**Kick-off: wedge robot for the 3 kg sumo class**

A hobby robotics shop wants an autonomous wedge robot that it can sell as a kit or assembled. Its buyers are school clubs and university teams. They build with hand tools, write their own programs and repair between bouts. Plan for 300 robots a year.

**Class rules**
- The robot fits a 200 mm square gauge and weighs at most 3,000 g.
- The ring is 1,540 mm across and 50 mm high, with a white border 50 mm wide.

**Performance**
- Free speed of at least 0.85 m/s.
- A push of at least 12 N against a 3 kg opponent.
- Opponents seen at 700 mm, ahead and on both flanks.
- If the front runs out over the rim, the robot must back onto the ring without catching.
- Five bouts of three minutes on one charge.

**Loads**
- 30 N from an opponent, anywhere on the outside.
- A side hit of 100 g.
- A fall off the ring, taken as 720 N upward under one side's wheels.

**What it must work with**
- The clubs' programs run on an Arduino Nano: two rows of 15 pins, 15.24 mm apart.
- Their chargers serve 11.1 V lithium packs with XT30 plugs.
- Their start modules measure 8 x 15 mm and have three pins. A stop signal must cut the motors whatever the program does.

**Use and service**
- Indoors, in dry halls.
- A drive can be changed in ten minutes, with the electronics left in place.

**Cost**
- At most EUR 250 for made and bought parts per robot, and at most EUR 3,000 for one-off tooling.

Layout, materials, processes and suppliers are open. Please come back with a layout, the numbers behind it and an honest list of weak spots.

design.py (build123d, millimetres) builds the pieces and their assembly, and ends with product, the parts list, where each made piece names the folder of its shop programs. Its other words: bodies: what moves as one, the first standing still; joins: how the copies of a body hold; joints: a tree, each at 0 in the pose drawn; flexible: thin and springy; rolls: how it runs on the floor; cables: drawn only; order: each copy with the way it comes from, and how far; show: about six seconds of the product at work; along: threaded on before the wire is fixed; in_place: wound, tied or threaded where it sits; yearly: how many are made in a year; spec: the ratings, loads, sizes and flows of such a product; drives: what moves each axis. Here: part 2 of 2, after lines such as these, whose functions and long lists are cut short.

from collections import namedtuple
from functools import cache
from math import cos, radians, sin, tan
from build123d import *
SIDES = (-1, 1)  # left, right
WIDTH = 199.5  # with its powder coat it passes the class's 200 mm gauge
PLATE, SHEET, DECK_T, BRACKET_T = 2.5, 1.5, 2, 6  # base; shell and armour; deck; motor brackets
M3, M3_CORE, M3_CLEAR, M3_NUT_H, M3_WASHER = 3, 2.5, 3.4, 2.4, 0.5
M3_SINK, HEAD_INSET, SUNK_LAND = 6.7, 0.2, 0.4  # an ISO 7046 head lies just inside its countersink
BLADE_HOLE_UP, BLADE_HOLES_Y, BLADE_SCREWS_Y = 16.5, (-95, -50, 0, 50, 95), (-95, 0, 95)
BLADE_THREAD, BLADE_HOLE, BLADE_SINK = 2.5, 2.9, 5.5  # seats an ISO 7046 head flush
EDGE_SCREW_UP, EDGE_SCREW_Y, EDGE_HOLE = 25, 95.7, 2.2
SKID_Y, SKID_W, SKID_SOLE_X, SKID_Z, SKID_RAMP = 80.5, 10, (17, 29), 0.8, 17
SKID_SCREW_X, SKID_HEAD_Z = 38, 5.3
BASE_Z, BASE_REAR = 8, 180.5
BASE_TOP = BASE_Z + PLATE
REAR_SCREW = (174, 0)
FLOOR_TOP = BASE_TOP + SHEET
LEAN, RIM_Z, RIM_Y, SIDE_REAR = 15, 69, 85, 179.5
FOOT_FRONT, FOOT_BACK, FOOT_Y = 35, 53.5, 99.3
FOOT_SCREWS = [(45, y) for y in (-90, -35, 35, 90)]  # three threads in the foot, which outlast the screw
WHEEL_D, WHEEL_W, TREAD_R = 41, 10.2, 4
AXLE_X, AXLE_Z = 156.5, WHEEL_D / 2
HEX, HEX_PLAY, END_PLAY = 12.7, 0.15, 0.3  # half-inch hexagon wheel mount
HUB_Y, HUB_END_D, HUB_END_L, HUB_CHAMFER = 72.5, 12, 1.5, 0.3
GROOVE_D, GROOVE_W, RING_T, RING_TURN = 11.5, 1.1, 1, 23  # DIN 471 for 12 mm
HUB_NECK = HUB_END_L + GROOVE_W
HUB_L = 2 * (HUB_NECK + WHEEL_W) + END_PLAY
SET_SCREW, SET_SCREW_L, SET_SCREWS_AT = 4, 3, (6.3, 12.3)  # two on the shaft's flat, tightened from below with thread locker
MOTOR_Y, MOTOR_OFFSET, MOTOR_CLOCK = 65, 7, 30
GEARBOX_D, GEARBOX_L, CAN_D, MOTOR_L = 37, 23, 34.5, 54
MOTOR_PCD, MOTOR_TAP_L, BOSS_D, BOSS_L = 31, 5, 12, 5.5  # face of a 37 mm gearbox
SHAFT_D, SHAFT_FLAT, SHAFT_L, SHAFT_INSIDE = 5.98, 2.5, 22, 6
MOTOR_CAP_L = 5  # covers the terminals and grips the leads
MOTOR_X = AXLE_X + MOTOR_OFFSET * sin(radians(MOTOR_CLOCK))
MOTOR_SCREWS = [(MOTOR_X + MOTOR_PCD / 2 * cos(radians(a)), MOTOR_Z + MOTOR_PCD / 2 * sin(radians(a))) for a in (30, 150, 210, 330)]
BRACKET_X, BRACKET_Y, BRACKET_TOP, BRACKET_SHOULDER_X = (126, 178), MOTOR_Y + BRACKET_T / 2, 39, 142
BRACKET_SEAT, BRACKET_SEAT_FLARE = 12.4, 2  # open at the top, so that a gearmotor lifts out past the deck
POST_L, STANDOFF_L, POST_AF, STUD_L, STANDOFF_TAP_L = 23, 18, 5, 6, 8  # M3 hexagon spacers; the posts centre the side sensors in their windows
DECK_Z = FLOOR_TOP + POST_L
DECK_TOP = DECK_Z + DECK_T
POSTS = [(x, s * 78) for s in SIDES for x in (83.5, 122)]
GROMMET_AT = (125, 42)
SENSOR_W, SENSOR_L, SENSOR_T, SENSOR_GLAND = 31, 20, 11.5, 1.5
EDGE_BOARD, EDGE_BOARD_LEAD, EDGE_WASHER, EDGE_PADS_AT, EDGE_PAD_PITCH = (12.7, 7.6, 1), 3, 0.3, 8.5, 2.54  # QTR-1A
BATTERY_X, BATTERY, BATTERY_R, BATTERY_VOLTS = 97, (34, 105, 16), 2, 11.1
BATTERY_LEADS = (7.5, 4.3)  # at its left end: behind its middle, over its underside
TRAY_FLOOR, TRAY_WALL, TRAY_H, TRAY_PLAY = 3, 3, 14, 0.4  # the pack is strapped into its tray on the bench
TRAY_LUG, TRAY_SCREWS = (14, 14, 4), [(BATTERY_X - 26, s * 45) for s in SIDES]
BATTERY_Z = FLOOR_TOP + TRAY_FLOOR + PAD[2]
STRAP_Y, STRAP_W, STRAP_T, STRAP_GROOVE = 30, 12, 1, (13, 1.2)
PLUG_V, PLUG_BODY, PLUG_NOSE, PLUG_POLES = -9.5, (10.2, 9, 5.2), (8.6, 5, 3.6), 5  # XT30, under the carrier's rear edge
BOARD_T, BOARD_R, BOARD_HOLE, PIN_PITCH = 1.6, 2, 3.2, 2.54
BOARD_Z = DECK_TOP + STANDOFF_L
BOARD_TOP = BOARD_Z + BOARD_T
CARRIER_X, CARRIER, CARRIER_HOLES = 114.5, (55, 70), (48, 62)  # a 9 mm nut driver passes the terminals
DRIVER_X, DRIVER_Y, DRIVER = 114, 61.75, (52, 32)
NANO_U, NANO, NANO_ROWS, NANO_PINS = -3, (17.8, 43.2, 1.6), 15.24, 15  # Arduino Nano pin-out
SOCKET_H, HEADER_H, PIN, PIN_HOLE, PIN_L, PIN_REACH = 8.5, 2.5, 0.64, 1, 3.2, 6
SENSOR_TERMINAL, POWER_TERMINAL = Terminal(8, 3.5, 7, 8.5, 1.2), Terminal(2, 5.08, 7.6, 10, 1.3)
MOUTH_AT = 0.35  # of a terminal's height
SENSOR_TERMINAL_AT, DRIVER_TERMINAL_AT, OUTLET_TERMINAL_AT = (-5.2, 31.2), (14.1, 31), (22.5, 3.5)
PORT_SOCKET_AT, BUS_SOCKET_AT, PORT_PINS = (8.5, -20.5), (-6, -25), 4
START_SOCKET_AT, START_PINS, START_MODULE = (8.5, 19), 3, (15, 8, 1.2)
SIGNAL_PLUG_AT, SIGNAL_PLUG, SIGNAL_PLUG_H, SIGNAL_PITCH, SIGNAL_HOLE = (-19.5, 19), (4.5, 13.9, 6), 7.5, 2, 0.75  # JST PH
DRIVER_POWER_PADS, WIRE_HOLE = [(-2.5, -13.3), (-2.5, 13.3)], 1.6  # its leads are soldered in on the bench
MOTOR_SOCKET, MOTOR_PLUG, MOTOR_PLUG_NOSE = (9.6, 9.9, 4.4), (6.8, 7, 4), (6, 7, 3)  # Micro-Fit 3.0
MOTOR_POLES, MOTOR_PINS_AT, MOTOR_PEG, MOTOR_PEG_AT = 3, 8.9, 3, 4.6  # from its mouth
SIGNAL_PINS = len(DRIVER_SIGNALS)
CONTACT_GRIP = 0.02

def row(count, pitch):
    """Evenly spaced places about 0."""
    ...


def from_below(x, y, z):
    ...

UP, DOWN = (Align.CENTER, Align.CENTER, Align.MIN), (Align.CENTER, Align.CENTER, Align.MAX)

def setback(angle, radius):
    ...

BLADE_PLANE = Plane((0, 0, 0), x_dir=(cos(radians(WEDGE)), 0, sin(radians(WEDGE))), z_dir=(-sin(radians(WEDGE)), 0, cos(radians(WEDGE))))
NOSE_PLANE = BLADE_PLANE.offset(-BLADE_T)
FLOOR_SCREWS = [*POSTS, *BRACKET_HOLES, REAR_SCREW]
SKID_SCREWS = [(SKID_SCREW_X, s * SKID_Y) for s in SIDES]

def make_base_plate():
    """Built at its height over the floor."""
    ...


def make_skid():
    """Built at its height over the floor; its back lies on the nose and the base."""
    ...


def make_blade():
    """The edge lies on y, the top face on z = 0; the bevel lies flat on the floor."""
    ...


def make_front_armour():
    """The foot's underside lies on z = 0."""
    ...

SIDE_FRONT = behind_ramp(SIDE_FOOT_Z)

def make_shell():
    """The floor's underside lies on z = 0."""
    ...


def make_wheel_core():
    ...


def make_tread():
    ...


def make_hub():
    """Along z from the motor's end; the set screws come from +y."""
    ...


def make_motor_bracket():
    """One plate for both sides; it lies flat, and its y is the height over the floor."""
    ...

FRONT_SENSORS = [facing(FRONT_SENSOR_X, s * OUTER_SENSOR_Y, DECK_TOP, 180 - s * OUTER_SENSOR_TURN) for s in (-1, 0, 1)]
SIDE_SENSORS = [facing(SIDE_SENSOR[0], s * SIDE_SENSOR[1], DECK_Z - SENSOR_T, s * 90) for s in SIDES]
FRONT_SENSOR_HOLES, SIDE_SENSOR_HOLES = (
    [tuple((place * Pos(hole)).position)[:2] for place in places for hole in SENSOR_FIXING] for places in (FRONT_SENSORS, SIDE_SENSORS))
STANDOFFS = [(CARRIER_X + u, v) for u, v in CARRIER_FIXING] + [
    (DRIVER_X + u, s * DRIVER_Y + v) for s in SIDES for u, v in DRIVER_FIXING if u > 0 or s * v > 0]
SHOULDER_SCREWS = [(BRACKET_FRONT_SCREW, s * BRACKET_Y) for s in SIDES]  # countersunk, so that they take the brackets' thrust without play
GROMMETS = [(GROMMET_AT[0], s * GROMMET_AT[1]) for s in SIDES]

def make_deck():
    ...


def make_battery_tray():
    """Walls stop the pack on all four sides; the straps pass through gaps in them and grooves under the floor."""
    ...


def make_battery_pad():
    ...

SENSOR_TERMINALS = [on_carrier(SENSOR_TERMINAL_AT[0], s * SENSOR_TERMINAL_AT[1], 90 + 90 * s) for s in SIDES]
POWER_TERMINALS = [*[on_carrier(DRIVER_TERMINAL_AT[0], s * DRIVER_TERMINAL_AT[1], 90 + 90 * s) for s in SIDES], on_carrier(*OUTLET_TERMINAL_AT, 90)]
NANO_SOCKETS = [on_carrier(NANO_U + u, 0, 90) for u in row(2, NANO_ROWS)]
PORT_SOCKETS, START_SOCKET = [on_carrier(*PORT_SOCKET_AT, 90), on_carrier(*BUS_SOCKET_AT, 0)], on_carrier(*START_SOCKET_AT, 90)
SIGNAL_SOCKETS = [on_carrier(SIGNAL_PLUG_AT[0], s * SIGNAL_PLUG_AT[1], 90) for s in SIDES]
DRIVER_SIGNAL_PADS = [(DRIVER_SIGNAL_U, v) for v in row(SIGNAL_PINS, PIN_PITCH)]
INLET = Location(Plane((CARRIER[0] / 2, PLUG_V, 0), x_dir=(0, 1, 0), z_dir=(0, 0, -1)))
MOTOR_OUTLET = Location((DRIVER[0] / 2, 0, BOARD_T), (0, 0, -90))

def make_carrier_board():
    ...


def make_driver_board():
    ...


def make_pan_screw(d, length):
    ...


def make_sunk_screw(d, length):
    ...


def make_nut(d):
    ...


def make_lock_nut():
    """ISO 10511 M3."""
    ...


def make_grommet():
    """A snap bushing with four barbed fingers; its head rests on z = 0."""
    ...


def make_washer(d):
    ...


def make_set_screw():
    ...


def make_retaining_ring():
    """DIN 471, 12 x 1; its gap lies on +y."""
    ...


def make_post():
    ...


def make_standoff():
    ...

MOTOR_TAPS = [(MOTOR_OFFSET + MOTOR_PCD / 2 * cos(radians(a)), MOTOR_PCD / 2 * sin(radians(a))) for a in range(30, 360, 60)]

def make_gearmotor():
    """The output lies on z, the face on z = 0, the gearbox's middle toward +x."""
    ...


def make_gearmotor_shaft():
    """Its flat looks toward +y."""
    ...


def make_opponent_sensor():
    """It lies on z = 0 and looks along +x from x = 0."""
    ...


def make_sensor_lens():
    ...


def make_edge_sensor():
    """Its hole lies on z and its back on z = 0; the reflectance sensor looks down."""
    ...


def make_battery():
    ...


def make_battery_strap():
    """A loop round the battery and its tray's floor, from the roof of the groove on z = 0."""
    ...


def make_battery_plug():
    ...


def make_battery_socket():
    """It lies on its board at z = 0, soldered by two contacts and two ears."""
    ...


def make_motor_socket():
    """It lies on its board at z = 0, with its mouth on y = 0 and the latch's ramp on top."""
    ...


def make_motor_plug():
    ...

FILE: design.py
def make_terminal(kind):
    """A screw terminal block with its solder pins; the mouths face -y."""
    d, h, mouth = kind.depth / 2, kind.height, 0.7 * kind.pitch
    with BuildPart() as block:
        with BuildSketch(Plane.YZ):
            Polygon((-d, 0), (d, 0), (d, 0.6 * h), (0.7 * d, h), (-0.75 * d, h), (-d, 0.6 * h), align=None)
        extrude(amount=kind.poles * kind.pitch / 2, both=True)
        with GridLocations(kind.pitch, 0, kind.poles, 1):
            with Locations((0, 0, h)):
                Cylinder(0.36 * kind.pitch, 0.2 * h, align=DOWN, mode=Mode.SUBTRACT)
                Box(0.6, 0.7 * kind.pitch, 0.28 * h, align=DOWN, mode=Mode.SUBTRACT)
            with Locations((0, -d, MOUTH_AT * h)):
                Box(mouth, 2 * d, 0.42 * h, mode=Mode.SUBTRACT)
            Cylinder(kind.hole / 2 - 0.1, PIN_L, align=DOWN)
    return block.part


@cache
def make_socket_strip(count):
    with BuildPart() as strip:
        Box(count * PIN_PITCH, PIN_PITCH, SOCKET_H, align=UP)
        with GridLocations(PIN_PITCH, 0, count, 1):
            Box(PIN, PIN, PIN_L, align=DOWN)
            with Locations((0, 0, SOCKET_H)):
                Box(PIN - CONTACT_GRIP, PIN - CONTACT_GRIP, PIN_REACH + 0.5, align=DOWN, mode=Mode.SUBTRACT)
    return strip.part


def make_pin_strip(count):
    """A pin header whose spacer stands on its socket at z = 0."""
    with BuildPart() as strip:
        Box(count * PIN_PITCH, PIN_PITCH, HEADER_H, align=UP)
        with GridLocations(PIN_PITCH, 0, count, 1):
            Box(PIN, PIN, PIN_REACH, align=DOWN)
    return strip.part


def make_nano():
    """The module's board with controller, reset button and solder joints; its underside lies on z = 0."""
    with BuildPart() as nano:
        with BuildSketch():
            RectangleRounded(NANO[0], NANO[1], 1.2)
        extrude(amount=NANO[2])
        with Locations((0, 0, NANO[2])):
            with Locations((0, 5)):
                Box(7, 7, 1, rotation=(0, 0, 45), align=UP)
            with Locations((0, -4.5)):
                Box(6, 3.5, 1.8, align=UP)
                Box(2.8, 1.4, 2.4, align=UP)
            with Locations((0, -10)), GridLocations(2.4, 0, 4, 1):
                Box(1.2, 2, 0.8, align=UP)
            with GridLocations(NANO_ROWS, PIN_PITCH, 2, NANO_PINS):
                Cone(0.85, 0.3, 1.4, align=UP)
    return nano.part


def make_nano_usb():
    with BuildPart() as socket:
        Box(7.6, 9, 3.9, align=(Align.CENTER, Align.MAX, Align.MIN))
        with Locations((0, 0, 0.4)):
            Box(6.8, 6, 3.1, align=(Align.CENTER, Align.MAX, Align.MIN), mode=Mode.SUBTRACT)
    return socket.part


def make_nano_header():
    with BuildPart() as header:
        Box(3 * PIN_PITCH, 2 * PIN_PITCH, HEADER_H, align=UP)
        chamfer(header.edges().filter_by(Axis.Z), 0.4)
        with GridLocations(PIN_PITCH, PIN_PITCH, 3, 2):
            Box(PIN, PIN, HEADER_H, align=UP, mode=Mode.SUBTRACT)
    return header.part


def make_nano_header_pin():
    with BuildPart() as pin:
        Box(PIN, PIN, HEADER_H + PIN_REACH, align=UP)
    return pin.part


def make_start_module():
    """A small board on a three-pin header, its infrared receiver looking up."""
    header = make_pin_strip(START_PINS)
    length, width, thick = START_MODULE
    with BuildPart() as module:
        add(header)
        with Locations((0, PIN_PITCH / 2 - length / 2, HEADER_H)):
            Box(width, length, thick, align=UP)
            with Locations((0, -2, thick)):
                Box(5, 6, 2, align=UP)
                with Locations((0, 0, 2)):
                    Sphere(1.8)
    return module.part


def make_signal_socket():
    depth, width, height = SIGNAL_PLUG
    with BuildPart() as socket:
        Box(width, depth, height, align=UP)
        with Locations((0, 0, 1.2)):
            Box(width - 1.2 - CONTACT_GRIP, depth - 1.2 - CONTACT_GRIP, height, align=UP, mode=Mode.SUBTRACT)
            with Locations((0, depth / 2)):
                Box(2, 2, height, align=UP, mode=Mode.SUBTRACT)  # key slot
        with GridLocations(SIGNAL_PITCH, 0, SIGNAL_PINS, 1):
            Box(0.5, 0.5, PIN_L, align=DOWN)
    return socket.part


def make_signal_plug():
    depth, width, height = SIGNAL_PLUG
    with BuildPart() as plug:
        with Locations((0, 0, 1.2)):
            Box(width - 1.2, depth - 1.2, height, align=UP)
            with Locations((0, depth / 2 - 0.5)):
                Box(1.8, 1, height, align=UP)  # key
        with Locations((0, 0, height)):
            Box(width, depth, SIGNAL_PLUG_H - height, align=UP)
    return plug.part


# ---------------------------------------------------------------- places

def axle(side, y, turn=0):
    """A place on the axle: z points outward and y up, turned toward the rear by turn."""
    up = Vector(sin(radians(turn)), 0, cos(radians(turn)))
    return Location(Plane((AXLE_X, side * y, AXLE_Z), x_dir=up.cross(Vector(0, side, 0)), z_dir=(0, side, 0)))


def motor_place(side):
    return axle(side, MOTOR_Y, MOTOR_CLOCK) * Rot(0, 0, 90)


BLADE, NOSE = Location(BLADE_PLANE), Location(NOSE_PLANE)
ON_CARRIER = Pos(CARRIER_X, 0, BOARD_Z)
ON_DRIVERS = [Pos(DRIVER_X, s * DRIVER_Y, BOARD_Z) for s in SIDES]
ON_NANO = Pos(CARRIER_X + NANO_U, 0, BOARD_TOP + SOCKET_H + HEADER_H)
ON_NANO_HEADER = ON_NANO * Pos(0, PIN_PITCH - NANO[1] / 2, NANO[2])
EDGE_SCREWS = [NOSE * Pos(EDGE_SCREW_UP, s * EDGE_SCREW_Y) for s in SIDES]
EDGE_SENSORS = [place * Pos(0, 0, -PLATE - EDGE_WASHER) for place in EDGE_SCREWS]
WHEELS = [axle(s, HUB_Y + HUB_NECK + END_PLAY / 2 + WHEEL_W * (k + 0.5)) for s in SIDES for k in range(2)]
RING_GAP = (GROOVE_W - RING_T) / 2
BASE_HEAD_Z, DECK_HEAD_Z = BASE_Z + HEAD_INSET, DECK_Z + HEAD_INSET

if __name__ == "__main__":
    core, tread, hub, ring = make_wheel_core(), make_tread(), make_hub(), make_retaining_ring()
    motor, shaft, set_screw = make_gearmotor(), make_gearmotor_shaft(), make_set_screw()
    post, standoff, strap, nylon_washer, washer = make_post(), make_standoff(), make_battery_strap(), make_washer(2), make_washer(M3)
    sensor, lens, edge_sensor, driver = make_opponent_sensor(), make_sensor_lens(), make_edge_sensor(), make_driver_board()
    grommet, lock_nut, bracket, skid = make_grommet(), make_lock_nut(), make_motor_bracket(), make_skid()
    motor_socket, motor_plug = make_motor_socket(), make_motor_plug()
    sensor_terminal, power_terminal = make_terminal(SENSOR_TERMINAL), make_terminal(POWER_TERMINAL)
    pin_strip, header_pin, signal_socket, signal_plug = make_pin_strip(NANO_PINS), make_nano_header_pin(), make_signal_socket(), make_signal_plug()
    assembly = Compound(children=[
        Location() * make_base_plate(),  # Base plate-1
        BLADE * make_blade(),  # Blade-1
        Pos(0, 0, BASE_TOP) * make_shell(),  # Shell-1
        Pos(0, 0, FLOOR_TOP) * make_front_armour(),  # Front armour-1
        Pos(0, 0, DECK_Z) * make_deck(),  # Deck-1
        *[Pos(0, s * SKID_Y) * skid for s in SIDES],  # Skid
        *[Location((0, s * BRACKET_Y + BRACKET_T / 2, 0), (90, 0, 0)) * bracket for s in SIDES],  # Motor bracket
        *[motor_place(s) * motor for s in SIDES],  # Gearmotor
        *[axle(s, MOTOR_Y, 180) * shaft for s in SIDES],  # Gearmotor shaft
        *[axle(s, HUB_Y, 180) * hub for s in SIDES],  # Hub
        *[from_below(AXLE_X, s * (HUB_Y + at), AXLE_Z - SHAFT_FLAT - SET_SCREW_L) * set_screw for s in SIDES for at in SET_SCREWS_AT],  # Set screw
        *[place * core for place in WHEELS],  # Wheel core
        *[place * tread for place in WHEELS],  # Tread
        *[axle(s, HUB_Y + at + RING_GAP, RING_TURN) * ring for s in SIDES for at in (HUB_END_L, HUB_L - HUB_NECK)],  # Retaining ring
        *[Pos(x, y, FLOOR_TOP) * post for x, y in POSTS],  # Deck post
        *[Pos(x, y, DECK_TOP) * grommet for x, y in GROMMETS],  # Grommet
        *[Pos(x, y, DECK_TOP) * standoff for x, y in STANDOFFS],  # Board standoff
        *[place * sensor for place in FRONT_SENSORS + SIDE_SENSORS],  # Opponent sensor
        *[place * lens for place in FRONT_SENSORS + SIDE_SENSORS],  # Sensor lens
        *[place * edge_sensor for place in EDGE_SENSORS],  # Edge sensor
        Pos(BATTERY_X, 0, FLOOR_TOP) * make_battery_tray(),  # Battery tray-1
        Pos(BATTERY_X, 0, FLOOR_TOP + TRAY_FLOOR) * make_battery_pad(),  # Battery pad-1
        Pos(BATTERY_X, 0, BATTERY_Z) * make_battery(),  # Battery-1
        *[Pos(BATTERY_X, s * STRAP_Y, FLOOR_TOP + STRAP_GROOVE[1]) * strap for s in SIDES],  # Battery strap
        ON_CARRIER * INLET * make_battery_plug(),  # Battery plug-1
        ON_CARRIER * INLET * make_battery_socket(),  # Battery socket-1
        ON_CARRIER * make_carrier_board(),  # Carrier board-1
        *[place * driver for place in ON_DRIVERS],  # Driver board
        *[place * MOTOR_OUTLET * motor_socket for place in ON_DRIVERS],  # Motor socket
        *[place * MOTOR_OUTLET * motor_plug for place in ON_DRIVERS],  # Motor plug
        *[ON_CARRIER * place * sensor_terminal for place in SENSOR_TERMINALS],  # Sensor terminal
        *[ON_CARRIER * place * power_terminal for place in POWER_TERMINALS],  # Power terminal
        *[ON_CARRIER * place * make_socket_strip(NANO_PINS) for place in NANO_SOCKETS],  # Nano socket
        *[ON_CARRIER * place * make_socket_strip(PORT_PINS) for place in PORT_SOCKETS],  # Serial socket
        ON_CARRIER * START_SOCKET * make_socket_strip(START_PINS),  # Start socket-1
        *[ON_CARRIER * place * signal_socket for place in SIGNAL_SOCKETS],  # Signal socket
        *[ON_CARRIER * place * signal_plug for place in SIGNAL_SOCKETS],  # Signal plug
        ON_CARRIER * START_SOCKET * Pos(0, 0, SOCKET_H) * make_start_module(),  # Start module-1
        ON_NANO * make_nano(),  # Nano-1
        *[ON_CARRIER * place * Pos(0, 0, SOCKET_H) * pin_strip for place in NANO_SOCKETS],  # Nano pin strip
        ON_NANO * Pos(0, NANO[1] / 2 + 1, NANO[2]) * make_nano_usb(),  # Nano USB socket-1
        ON_NANO_HEADER * make_nano_header(),  # Nano header-1
        *[ON_NANO_HEADER * Pos(x, y) * header_pin for x in row(3, PIN_PITCH) for y in row(2, PIN_PITCH)],  # Nano header pin
        *[BLADE * Pos(BLADE_HOLE_UP, y) * make_sunk_screw(BLADE_THREAD, 4) for y in BLADE_SCREWS_Y],  # Blade screw
        *[place * make_pan_screw(2, 6) for place in EDGE_SCREWS],  # Edge sensor screw
        *[place * nylon_washer for place in EDGE_SENSORS],  # Edge sensor washer
        *[place * from_below(0, 0, -EDGE_BOARD[2]) * make_nut(2) for place in EDGE_SENSORS],  # Edge sensor nut
        *[from_below(x, y, SKID_HEAD_Z + HEAD_INSET) * make_sunk_screw(M3, 6) for x, y in SKID_SCREWS],  # Skid screw
        *[from_below(x, y, BASE_HEAD_Z) * make_sunk_screw(M3, 6) for x, y in FOOT_SCREWS],  # Armour screw
        *[from_below(x, y, BASE_HEAD_Z) * make_sunk_screw(M3, 8) for x, y in FLOOR_SCREWS],  # Floor screw
        *[Pos(x - AXLE_X, 0, z - AXLE_Z) * axle(s, MOTOR_Y + BRACKET_T) * make_pan_screw(M3, 10) for s in SIDES for x, z in MOTOR_SCREWS],  # Motor screw
        *[Pos(x, y, DECK_TOP) * make_pan_screw(M3, 8) for x, y in POSTS],  # Deck screw
        *[Pos(x, y, DECK_TOP - HEAD_INSET) * make_sunk_screw(M3, 8) for x, y in SHOULDER_SCREWS],  # Bracket screw
        *[Pos(x, y, FLOOR_TOP + TRAY_LUG[2]) * make_pan_screw(M3, 8) for x, y in TRAY_SCREWS],  # Tray screw
        *[from_below(x, y, DECK_HEAD_Z) * make_sunk_screw(M3, 8) for x, y in STANDOFFS],  # Standoff screw
        *[Pos(x, y, DECK_TOP + SENSOR_T) * washer for x, y in FRONT_SENSOR_HOLES],  # Front sensor washer
        *[from_below(x, y, DECK_HEAD_Z) * make_sunk_screw(M3, 18) for x, y in FRONT_SENSOR_HOLES],  # Front sensor screw
        *[from_below(x, y, DECK_Z - SENSOR_T) * make_pan_screw(M3, 20) for x, y in SIDE_SENSOR_HOLES],  # Side sensor screw
        *[Pos(x, y, BOARD_TOP) * make_nut(M3) for x, y in STANDOFFS],  # Nut
        Pos(*REAR_SCREW, FLOOR_TOP) * make_nut(M3),  # Nut
        *[Location((x, y, DECK_TOP + SENSOR_T + M3_WASHER), (0, 0, 30)) * lock_nut for x, y in FRONT_SENSOR_HOLES],  # Lock nut
        *[Pos(x, y, DECK_TOP) * lock_nut for x, y in SIDE_SENSOR_HOLES],  # Lock nut
    ])


# ---------------------------------------------------------------- wiring

SIGNAL_WIRE, MOTOR_WIRE, BATTERY_WIRE = 0.9, 1.7, 2.3  # silicone wire of 0.14, 0.75 and 1.5 mm2
RED, BLACK, WHITE, YELLOW = "#c8201a plastic", "black plastic", "white plastic", "#e0b020 plastic"
SENSOR_POLES = ("+5V", "EDGE", "GND", "FRONT", "MIDDLE", "SIDE", "GND", "VSENSE")  # from the front; a return parts the sensors' supply from the inputs
POLE_X = [CARRIER_X + SENSOR_TERMINAL_AT[0] + u for u in row(SENSOR_TERMINAL.poles, SENSOR_TERMINAL.pitch)]
UNDER_BOARDS = BOARD_Z - 7


def wire(d, colour, *corners):
    """A wire along straight runs, with bends of a little over three diameters' radius."""
    corners = [Vector(c) for c in corners]
    ways = [(b - a).normalized() for a, b in zip(corners, corners[1:])]
    through = [(corners[0], ways[0])]
    for corner, before, after in zip(corners[1:], ways, ways[1:]):
        back = max(setback(before.get_angle(after), 3.3 * d), d)
        through += [(corner - before * back, before), (corner + after * back, after)]
    through.append((corners[-1], ways[-1]))
    return {"d": d, "finish": colour, "through": [["frame", [round(v, 2) for v in p], [round(v, 3) for v in way]] for p, way in through]}


def to_pole(side, pole, lane):
    """Up between carrier and driver, in one of three lanes, into a pole of the sensor terminal."""
    x, y, z = POLE_X[pole], side * (CARRIER[1] / 2 + 3.5 + lane), BOARD_TOP + MOUTH_AT * SENSOR_TERMINAL.height + 0.9 * (lane - 1)
    return (x, y, BOARD_Z - 3), (x, y, z), (x, side * SENSOR_TERMINAL_AT[1], z)


def sensor_wires(side):
    wires = []
    lead = lambda place, out, across=0, up=0: (place * Pos(-SENSOR_L - SENSOR_GLAND - out, across, SENSOR_T / 2 + up)).position
    front, middle, flank = FRONT_SENSORS[side + 1], FRONT_SENSORS[1], SIDE_SENSORS[side > 0]
    slot_x, slot_y = GROMMET_AT[0] - 1, GROMMET_AT[1]
    for k, colour in zip((-1, 0, 1), (WHITE, RED, BLACK)):
        pole = lambda signal: (SENSOR_POLES.index(signal), 7, 6)[k + 1]
        rise = lead(front, 4 + k + 1, up=-k)
        wires.append(wire(SIGNAL_WIRE, colour, lead(front, 0, up=-k), rise, (rise.X, rise.Y, DECK_TOP + 12), *to_pole(side, pole("FRONT"), 2)))
        turn = lead(flank, 3.5, up=k)
        wires.append(wire(SIGNAL_WIRE, colour, lead(flank, 0, up=k), turn, (slot_x + k, turn.Y, turn.Z), (slot_x + k, side * slot_y, turn.Z),
                          (slot_x + k, side * slot_y, DECK_TOP + 8), *to_pole(side, pole("SIDE"), 1)))
        if side < 0:
            turn = lead(middle, 6 + k, across=k)
            wires.append(wire(SIGNAL_WIRE, colour, lead(middle, 0, across=k), turn, (turn.X, side * 36, turn.Z), *to_pole(side, pole("MIDDLE"), 0)))
    # Both edge sensors lie the same way round, so each wire takes the same pad on either side.
    for k, colour, pole in zip((side, 0, -side), (YELLOW, RED, WHITE), (1, 0, 2)):
        pad = EDGE_SENSORS[side > 0] * Pos(EDGE_PADS_AT, side * k * EDGE_PAD_PITCH)
        y, gap_z, floor_z, lane_y = side * (EDGE_SCREW_Y + k * 1.1), BASE_TOP + SHEET / 2, FLOOR_TOP + 1.1, side * (BRACKET_Y + k)
        rise_x = GROMMET_AT[0] + 3  # behind the battery's leads, which leave with the tray
        wires.append(wire(SIGNAL_WIRE, colour, pad.position, (pad.position.X, y, gap_z), (FOOT_BACK - 0.3, y, gap_z), (SIDE_FRONT - 0.5, y, floor_z),
                          (SIDE_FRONT + 6 + k, y, floor_z), (BATTERY_X - 21 + k, lane_y, floor_z), (BATTERY_X + 19, lane_y, floor_z),
                          (rise_x, side * (slot_y + 10 + k), floor_z), (rise_x, side * (slot_y + k), floor_z + 4),
                          (rise_x, side * (slot_y + k), DECK_TOP + 13), *to_pole(side, pole, 0)))
    return wires


def drive_wires(side):
    wires = []
    on_driver = lambda pad, z: (DRIVER_X + pad[0], side * DRIVER_Y + pad[1], z)
    mouth_z, lane_y = BOARD_TOP + MOUTH_AT * POWER_TERMINAL.height, side * (DRIVER_Y - DRIVER[1] / 2 - 2)
    for pad, u, colour in zip(DRIVER_POWER_PADS, row(2, POWER_TERMINAL.pitch), (RED, BLACK)):
        x, low = CARRIER_X + DRIVER_TERMINAL_AT[0] + u, UNDER_BOARDS - 0.5 + side * u / 2.5
        wires.append(wire(MOTOR_WIRE, colour, (x, side * DRIVER_TERMINAL_AT[1], mouth_z), (x, lane_y, mouth_z), (x, lane_y, low),
                          on_driver(pad, low), on_driver(pad, BOARD_Z)))
    for k, colour in ((side, RED), (-side, BLACK)):
        cap = lambda out: (motor_place(side) * Pos(MOTOR_OFFSET + CAN_D / 2 - 0.5 + out, -k * side, -MOTOR_L - MOTOR_CAP_L / 2)).position
        plug = lambda out: (ON_DRIVERS[side > 0] * MOTOR_OUTLET * Pos(k * side * MOTOR_POLES / 2, MOTOR_PLUG[1] + out, MOTOR_SOCKET[2] / 2)).position
        wires.append(wire(MOTOR_WIRE, colour, cap(0), cap(7.5), (cap(7.5).X, side * (DRIVER_Y - 16), cap(7.5).Z), plug(9), plug(0)))
    for i, (pad, v, colour) in enumerate(zip(DRIVER_SIGNAL_PADS, row(SIGNAL_PINS, SIGNAL_PITCH), (BLACK, WHITE, WHITE, YELLOW, WHITE, RED))):
        x, y, z = CARRIER_X + SIGNAL_PLUG_AT[0], side * SIGNAL_PLUG_AT[1] + v, BOARD_TOP + SIGNAL_PLUG_H
        over = z + 3.5 + 0.3 * i
        wires.append(wire(SIGNAL_WIRE, colour, (x, y, z), (x, y, over), on_driver(pad, z + 0.9 * i), on_driver(pad, BOARD_TOP)))
    return wires


def battery_wires():
    """The pack's leads run behind its tray, between the motors' caps, and up to the carrier in a loop that lets the plug out."""
    wires = []
    lead_z, end = BATTERY_Z + BATTERY_LEADS[1], -BATTERY[1] / 2
    for k, colour in ((1, RED), (-1, BLACK)):
        lane = 1.3 * k
        plug = lambda out: (ON_CARRIER * INLET * Pos(-k * PLUG_POLES / 2, PLUG_BODY[1] + out, PLUG_BODY[2] / 2)).position
        out_x, back_x, turn_y, rise_x = BATTERY_X + BATTERY_LEADS[0] - lane, BATTERY_X + 26 + lane, end - 11.5 - lane, MOTOR_X + 10
        wires.append(wire(BATTERY_WIRE, colour, (out_x, end, lead_z), (out_x, turn_y, lead_z), (back_x, turn_y, lead_z), (back_x, -lane, lead_z),
                          (rise_x, -lane, lead_z), (rise_x, -lane, plug(0).Z + 1.3 - lane), plug(6), plug(0)))
    return wires


# ---------------------------------------------------------------- product

def copies(name, first, last=None):
    """Copies 1 to first, or first to last."""
    return [f"{name}-{i}" for i in (range(first, last + 1) if last else range(1, first + 1))]


def put(names, way, travel):
    return {"put": names, "from": list(way), "travel": travel}


def thread(male, d, pitch, start, end):
    return {"male": male, "d": d, "pitch": pitch, "from": list(start), "to": list(end)}


def sunk_screw(d, length, grams):
    pitch, head = {BLADE_THREAD: (0.45, 1.5), M3: (0.5, 1.7)}[d]
    return {"bought": f"countersunk cross-head screw ISO 7046 M{d} x {length}", "material": "steel", "finish": "zinc steel", "grams": grams,
            "threads": [thread(True, d, pitch, (0, 0, -head), (0, 0, -length))]}


ABOVE, BELOW, BEHIND = (0, 0, 1), (0, 0, -1), (1, 0, 0)
OFF_NOSE, UNDER_NOSE = tuple(NOSE_PLANE.z_dir), tuple(-NOSE_PLANE.z_dir)
POWDER = "#1d1d21 paint"
GEARMOTOR = "DC gear motor 37 mm, 12 V, 500 rpm, 19:1, stall 0.5 N m at 5 A, with end cap, leads and a shaft of quenched and tempered 42CrMo4"
WHEEL = "robot wheel 41 x 10 (1-5/8 x 0.4 inch), half-inch hexagon mount, 30 Shore A"
SENSOR = "infrared proximity sensor 800 mm, 10-30 V 20 mA, NPN output, 31 x 20 x 11.5"
NANO_NAME = "Arduino Nano v3 module, 5 V 16 MHz"
NANO_PARTS = ["Nano-1", *copies("Nano pin strip", 2), "Nano USB socket-1", "Nano header-1", *copies("Nano header pin", 6)]
SOLDERED = [*copies("Sensor terminal", 2), *copies("Power terminal", 3), *copies("Nano socket", 2), *copies("Serial socket", 2), "Start socket-1", *copies("Signal socket", 2)]
DRIVES = [("left wheel", -1, 1), ("right wheel", 1, 2)]


def drive_steps(name, side, n):
    """A drive goes in, and comes out, with deck and boards in place; its screws are reached through the wheel arch, and its plug from above."""
    out = (0, side, 0)
    return [
        {"put": [f"Gearmotor-{n}", f"Gearmotor shaft-{n}"], "path": [[0, 0, 25.5], [0, -side * 4.5, 0], [0, 0, 50]]},
        put(copies("Motor screw", 4 * n - 3, 4 * n), out, 40),
        {"group": f"{name} hub", "steps": [{"put": [f"Hub-{n}"]}, put([f"Retaining ring-{2 * n - 1}"], (0, -side, 0), 6)]},
        put([f"@{name} hub"], out, 35),
        put(copies("Set screw", 2 * n - 1, 2 * n), BELOW, 8),
        *[put([f"Wheel core-{k}", f"Tread-{k}"], out, 35) for k in (2 * n - 1, 2 * n)],
        put([f"Retaining ring-{2 * n}"], out, 8),
        put([f"Motor plug-{n}"], BEHIND, 10),
    ]


product = {
    "name": "Gladiator 3 kg sumo robot",
    "yearly": 300,
    "pieces": {
        "Base plate": {"folder": "base_plate", "material": "mild steel S235", "finish": POWDER, "threads": [
            thread(False, BLADE_THREAD, 0.45, *(NOSE_PLANE.from_local_coords((BLADE_HOLE_UP, y, z)) for z in (0, -PLATE))) for y in BLADE_HOLES_Y]},
        "Blade": {"folder": "blade", "material": "stainless steel 420", "finish": "stainless steel"},
        "Shell": {"folder": "shell", "material": "structural steel S355", "finish": POWDER},
        "Front armour": {"folder": "front_armour", "material": "structural steel S355", "finish": POWDER},
        "Deck": {"folder": "deck", "material": "mild steel S235", "finish": POWDER},
        "Motor bracket": {"folder": "motor_bracket", "material": "structural steel S355", "finish": POWDER},
        "Hub": {"folder": "hub", "material": "aluminium 6061-T6", "finish": "aluminium"},
        "Skid": {"folder": "skid", "material": "PA12", "finish": BLACK},
        "Battery tray": {"folder": "battery_tray", "material": "PA12", "finish": BLACK},
        "Battery pad": {"folder": "battery_pad", "material": "foam", "finish": "black rubber"},
        "Carrier board": {"folder": "carrier_board", "material": "FR4", "finish": RED},
        "Driver board": {"folder": "driver_board", "material": "FR4", "finish": RED},
        "Gearmotor": {"bought": GEARMOTOR, "material": "steel", "finish": "zinc steel", "grams": 192,
                      "threads": [thread(False, M3, 0.5, (x, y, 0), (x, y, -MOTOR_TAP_L)) for x, y in MOTOR_TAPS]},
        "Gearmotor shaft": {"bought": GEARMOTOR, "material": "steel", "finish": "steel", "grams": 8},
        "Wheel core": {"bought": WHEEL, "material": "PP", "finish": BLACK, "grams": 3},
        "Tread": {"bought": WHEEL, "material": "TPE", "finish": "#a4e83a plastic", "grams": 7},
        "Opponent sensor": {"bought": SENSOR, "material": "PBT", "finish": "black plastic", "grams": 17},
        "Sensor lens": {"bought": SENSOR, "material": "acrylic", "finish": "#6e1218 plastic", "grams": 1},
        "Edge sensor": {"bought": "infrared reflectance sensor module QTR-1A, 5 V 17 mA", "material": "FR4", "finish": RED, "grams": 0.3},
        # The pack is a protected one, charged in place through its XT30
        "Battery": {"bought": "LiPo battery pack 3S 11.1 V 1500 mAh, with 20 A balancing protection board and thermistor", "finish": "#2446a0 plastic", "grams": 125},
        "Battery strap": {"bought": "hook-and-loop strap 12 x 150", "material": "fabric", "finish": "black fabric", "grams": 1, "flexible": True},
        "Grommet": {"bought": "nylon snap bushing (cable grommet), hole 14.3, bore 11.1", "material": "PA6", "finish": BLACK, "grams": 0.5},
        "Battery plug": {"bought": "XT30 plug 15 A, female contacts", "material": "PA6", "finish": YELLOW, "grams": 1},
        "Battery socket": {"bought": "XT30PW-M board socket 15 A, male contacts", "material": "PA6", "finish": YELLOW, "grams": 1.5},
        "Motor socket": {"bought": "Micro-Fit 3.0 board socket 43650-0200, 2 poles, 8.5 A", "material": "PA6", "finish": BLACK, "grams": 0.7},
        "Motor plug": {"bought": "Micro-Fit 3.0 plug 43645-0200, 2 poles, 8.5 A", "material": "PA6", "finish": BLACK, "grams": 0.5},
        "Sensor terminal": {"bought": "screw terminal block, 8 poles, pitch 3.5, 10 A", "material": "PA6", "finish": "#3fae49 plastic", "grams": 4},
        "Power terminal": {"bought": "screw terminal block, 2 poles, pitch 5.08, 16 A", "material": "PA6", "finish": "#3fae49 plastic", "grams": 2},
        "Nano socket": {"bought": "socket strip 1 x 15, pitch 2.54", "material": "PBT", "finish": BLACK, "grams": 1.2},
        "Serial socket": {"bought": "socket strip 1 x 4, pitch 2.54", "material": "PBT", "finish": BLACK, "grams": 0.3},
        "Start socket": {"bought": "socket strip 1 x 3, pitch 2.54", "material": "PBT", "finish": BLACK, "grams": 0.3},
        "Signal socket": {"bought": "JST PH socket B6B-PH-K, 6 pins", "material": "PA6", "finish": WHITE, "grams": 0.3},
        "Signal plug": {"bought": "JST PH plug PHR-6, 6 pins", "material": "PA6", "finish": WHITE, "grams": 0.3},
        "Start module": {"bought": "infrared start module, 5 V 5 mA, 8 x 15", "material": "FR4", "finish": BLACK, "grams": 2},
        "Nano": {"bought": NANO_NAME, "material": "FR4", "finish": "#1b3f78 plastic", "grams": 4},
        "Nano pin strip": {"bought": NANO_NAME, "material": "PBT", "finish": BLACK, "grams": 0.9},
        "Nano USB socket": {"bought": NANO_NAME, "material": "steel", "finish": "chrome", "grams": 0.7},
        "Nano header": {"bought": NANO_NAME, "material": "PBT", "finish": BLACK, "grams": 0.1},
        "Nano header pin": {"bought": NANO_NAME, "material": "brass", "finish": "chrome", "grams": 0.03},
        "Deck post": {"bought": f"hexagon spacer M3 x {POST_L}, female-female", "material": "brass", "finish": "chrome", "grams": 3,
                      "threads": [thread(False, M3, 0.5, (0, 0, 0), (0, 0, POST_L))]},
        "Board standoff": {"bought": f"hexagon spacer M3 x {STANDOFF_L}, male-female", "material": "brass", "finish": "brass", "grams": 3.2,
                           "threads": [thread(False, M3, 0.5, (0, 0, 0), (0, 0, STANDOFF_TAP_L)), thread(True, M3, 0.5, (0, 0, STANDOFF_L), (0, 0, STANDOFF_L + STUD_L))]},
        "Retaining ring": {"bought": "retaining ring (circlip) DIN 471 12 x 1", "material": "spring steel", "finish": "zinc steel", "grams": 0.5, "flexible": True},
        "Blade screw": sunk_screw(BLADE_THREAD, 4, 0.2),
        "Skid screw": sunk_screw(M3, 6, 0.4),
        "Armour screw": sunk_screw(M3, 6, 0.4),
        "Floor screw": sunk_screw(M3, 8, 0.5),
        "Bracket screw": sunk_screw(M3, 8, 0.5),
        "Standoff screw": sunk_screw(M3, 8, 0.5),
        "Front sensor screw": sunk_screw(M3, 18, 0.9),
        "Set screw": {"bought": "ISO4026 M4x3"},
        "Edge sensor screw": {"bought": "ISO7045 M2x6"},
        "Edge sensor washer": {"bought": "NYLON M2"},
        "Edge sensor nut": {"bought": "ISO4032 M2"},
        "Motor screw": {"bought": "ISO7045 M3x10"},
        "Deck screw": {"bought": "ISO7045 M3x8"},
        "Tray screw": {"bought": "ISO7045 M3x8"},
        "Front sensor washer": {"bought": "ISO7089 M3"},
        "Side sensor screw": {"bought": "ISO7045 M3x20"},
        "Nut": {"bought": "ISO4032 M3"},
        "Lock nut": {"bought": "ISO10511 M3"},
    },

    "bodies": {
        "frame": ["Base plate-1"],
        **{name: [f"Gearmotor shaft-{n}", f"Hub-{n}", *[c for piece in ("Set screw", "Wheel core", "Tread", "Retaining ring") for c in copies(piece, 2 * n - 1, 2 * n)]]
           for name, _, n in DRIVES},
    },
    # Threads without a lock nut take medium thread locker, but for the armour's and the tray's; it is not listed as a join
    "joins": [
        *[[f"Retaining ring-{k}", f"Hub-{(k + 1) // 2}", "snap"] for k in range(1, 5)],
        *[[part, "Carrier board-1", "solder"] for part in [*SOLDERED, "Battery socket-1"]],
        *[[f"Motor socket-{n}", f"Driver board-{n}", "solder"] for n in (1, 2)],
        *[[f"Motor plug-{n}", f"Motor socket-{n}", "snap"] for n in (1, 2)],
        *[[f"Grommet-{n}", "Deck-1", "snap"] for n in (1, 2)],
        ["Battery pad-1", "Battery tray-1", "glue"],
        # Plugs are held by their sockets' spring contacts, and come apart by hand
        *[[f"Nano pin strip-{n}", f"Nano socket-{n}", "press"] for n in (1, 2)],
        *[[f"Signal plug-{n}", f"Signal socket-{n}", "press"] for n in (1, 2)],
        ["Start module-1", "Start socket-1", "press"],
        ["Battery plug-1", "Battery socket-1", "press"],
        *[[f"Battery strap-{n}", part, "tie"] for n in (1, 2) for part in ("Battery-1", "Battery tray-1")],
    ],
    "joints": [{"name": name, "type": "hinge", "on": "frame", "moves": name, "at": [AXLE_X, side * MOTOR_Y, AXLE_Z], "axis": [0, -1, 0]} for name, side, _ in DRIVES],
    "drives": [{"joint": name, "by": [f"Gearmotor-{n}", f"Gearmotor shaft-{n}"], "rated": 0.15, "peak": 0.5, "speed": 3000, "brake": False} for name, _, n in DRIVES],
    "rolls": {"along": [-1, 0, 0], "wheels": [["left wheel", "Tread-1", "Tread-2"], ["right wheel", "Tread-3", "Tread-4"]]},
    # Rails
    #   Battery, 11.1 V (12.6 full), cut off at 20 A: XT30 J10, fuse F1 15 A, main switch Q1 set by SW1; A7 reads its voltage.
    #     It gives 10.7 A with both motors stalled; reversing from full speed takes no more, since the drivers limit it.
    #   Motors, 11.1 V: carrier J4 (left) and J5 (right) to the drivers, 5.2 A each at most. J1 is a spare outlet of this rail.
    #   Sensors, 15 V, 0.1 A: step-up converter U2 behind F2, from any battery voltage, on pole 8 of J2 (left) and J3 (right).
    #   Logic, 5 V, 0.1 A: regulator U1 behind F2, from 7 V up, for Nano, start module and edge sensors.
    #     The Nano takes its share through diode D3, so that its USB port feeds nothing else while the main switch is off.
    # Loads
    #   Left and right motor: one H-bridge each, chopped at 5.2 A, then a resettable fuse that holds 2 A, and a latched plug;
    #     PWM and direction from D5, D6, D2 (J6) and D9, D10, A2 (J7); the bridges' currents return to A3 and A1, 20 mV an ampere.
    #   Opponent sensors: front left D4, middle D7, side left D3, front right D11, side right D12; three wires each, in ferrules, to J2 and J3.
    #   Edge sensors: left A6, right A0; three wires each.
    #   Stop: the start module on J8 drives D8 and the enable line of both drivers, so the handset's stop cuts the motors without the program.
    "cables": [*battery_wires(), *[w for s in SIDES for w in drive_wires(s) + sensor_wires(s)]],
    "order": [
        {"put": ["Base plate-1"]},
        put(["Blade-1"], OFF_NOSE, 15), put(copies("Blade screw", 3), OFF_NOSE, 10),
        put(copies("Edge sensor screw", 2), OFF_NOSE, 12),
        *[put(copies(piece, 2), UNDER_NOSE, 10) for piece in ("Edge sensor washer", "Edge sensor", "Edge sensor nut")],
        put(copies("Skid", 2), BELOW, 10), put(copies("Skid screw", 2), BELOW, 10),
        put(["Shell-1"], ABOVE, 30),
        put(copies("Floor screw", 4) + ["Floor screw-9"], BELOW, 12), put(copies("Deck post", 4) + ["Nut-11"], ABOVE, 70),
        put(copies("Motor bracket", 2), ABOVE, 70), put(copies("Floor screw", 5, 8), BELOW, 12),
        {"group": "deck", "steps": [
            {"put": ["Deck-1"]}, put(copies("Grommet", 2), ABOVE, 10),
            put(copies("Standoff screw", 10), BELOW, 12), put(copies("Board standoff", 10), ABOVE, 15),
            *[put([f"Opponent sensor-{n}", f"Sensor lens-{n}"], ABOVE, 35) for n in (1, 2, 3)],
            put(copies("Front sensor screw", 6), BELOW, 25), put(copies("Front sensor washer", 6), ABOVE, 20), put(copies("Lock nut", 6), ABOVE, 30),
            *[put([f"Opponent sensor-{n}", f"Sensor lens-{n}"], BELOW, 35) for n in (4, 5)],
            put(copies("Side sensor screw", 4), BELOW, 25), put(copies("Lock nut", 7, 10), ABOVE, 30)]},
        put(["@deck"], ABOVE, 60), put(copies("Bracket screw", 2), ABOVE, 45), put(copies("Deck screw", 4), ABOVE, 45),
        {"group": "carrier", "steps": [{"put": ["Carrier board-1"]}, *[put([part], ABOVE, 15) for part in SOLDERED], put(["Battery socket-1"], BELOW, 15)]},
        *[{"group": f"driver {n}", "steps": [{"put": [f"Driver board-{n}"]}, put([f"Motor socket-{n}"], ABOVE, 15)]} for n in (1, 2)],
        *[put([group], ABOVE, 30) for group in ("@carrier", "@driver 1", "@driver 2")], put(copies("Nut", 10), ABOVE, 20),
        put(copies("Signal plug", 2), ABOVE, 15), put(NANO_PARTS, ABOVE, 20), put(["Start module-1"], ABOVE, 20),
        *[step for drive in DRIVES for step in drive_steps(*drive)],
        {"group": "pack", "steps": [{"put": ["Battery tray-1"]}, put(["Battery pad-1"], ABOVE, 25), put(["Battery-1"], ABOVE, 25),
                                    {"put": copies("Battery strap", 2), "in_place": "wound"}]},
        # With the armour off, the strapped pack slides in and out at the front.
        put(["@pack"], (-1, 0, 0), 120), put(copies("Tray screw", 2), ABOVE, 20), put(["Battery plug-1"], BEHIND, 10),
        put(["Front armour-1"], ABOVE, 80), put(copies("Armour screw", 4), BELOW, 10),
    ],
    "show": [
        {"move": {"roll": 140}, "seconds": 1.8},
        {"move": {"roll": -60}, "seconds": 1.2},
        {"move": {"roll": 320}, "seconds": 1.2},
        {"move": {"roll": 0}, "seconds": 1.8},
    ],
    "spec": {
        "size": [190, WIDTH, 78], "grams": 2450, "volts": BATTERY_VOLTS,
        "loads": [  # a 3 kg opponent on armour, blade, tongue and flank; the pack in a side hit of 100 g; a fall off the ring; a stalled motor
            {"on": "Front armour-1", "newtons": 30, "way": [1, 0, -1]},
            {"on": "Blade-1", "newtons": 30, "way": [0, 0, -1]},
            {"on": "Front armour-1", "newtons": 30, "way": [0, 0, -1], "at": [122, 0, 78]},
            {"on": "Shell-1", "newtons": 30, "way": [0, 1, 0], "at": [SIDE_REAR - 3, -RIM_Y, RIM_Z - 1]},
            {"on": "Battery tray-1", "newtons": 125, "way": [0, 1, 0], "at": [BATTERY_X, BATTERY[1] / 2 + TRAY_PLAY, BATTERY_Z + 5]},
            {"on": "Motor bracket-1", "newtons": 720, "way": [0, 0, 1], "at": [AXLE_X, -BRACKET_Y, AXLE_Z - BRACKET_SEAT / 2]},
            *[{"joint": name, "newton_metres": 0.5} for name, _, _ in DRIVES],
        ],
    },
}
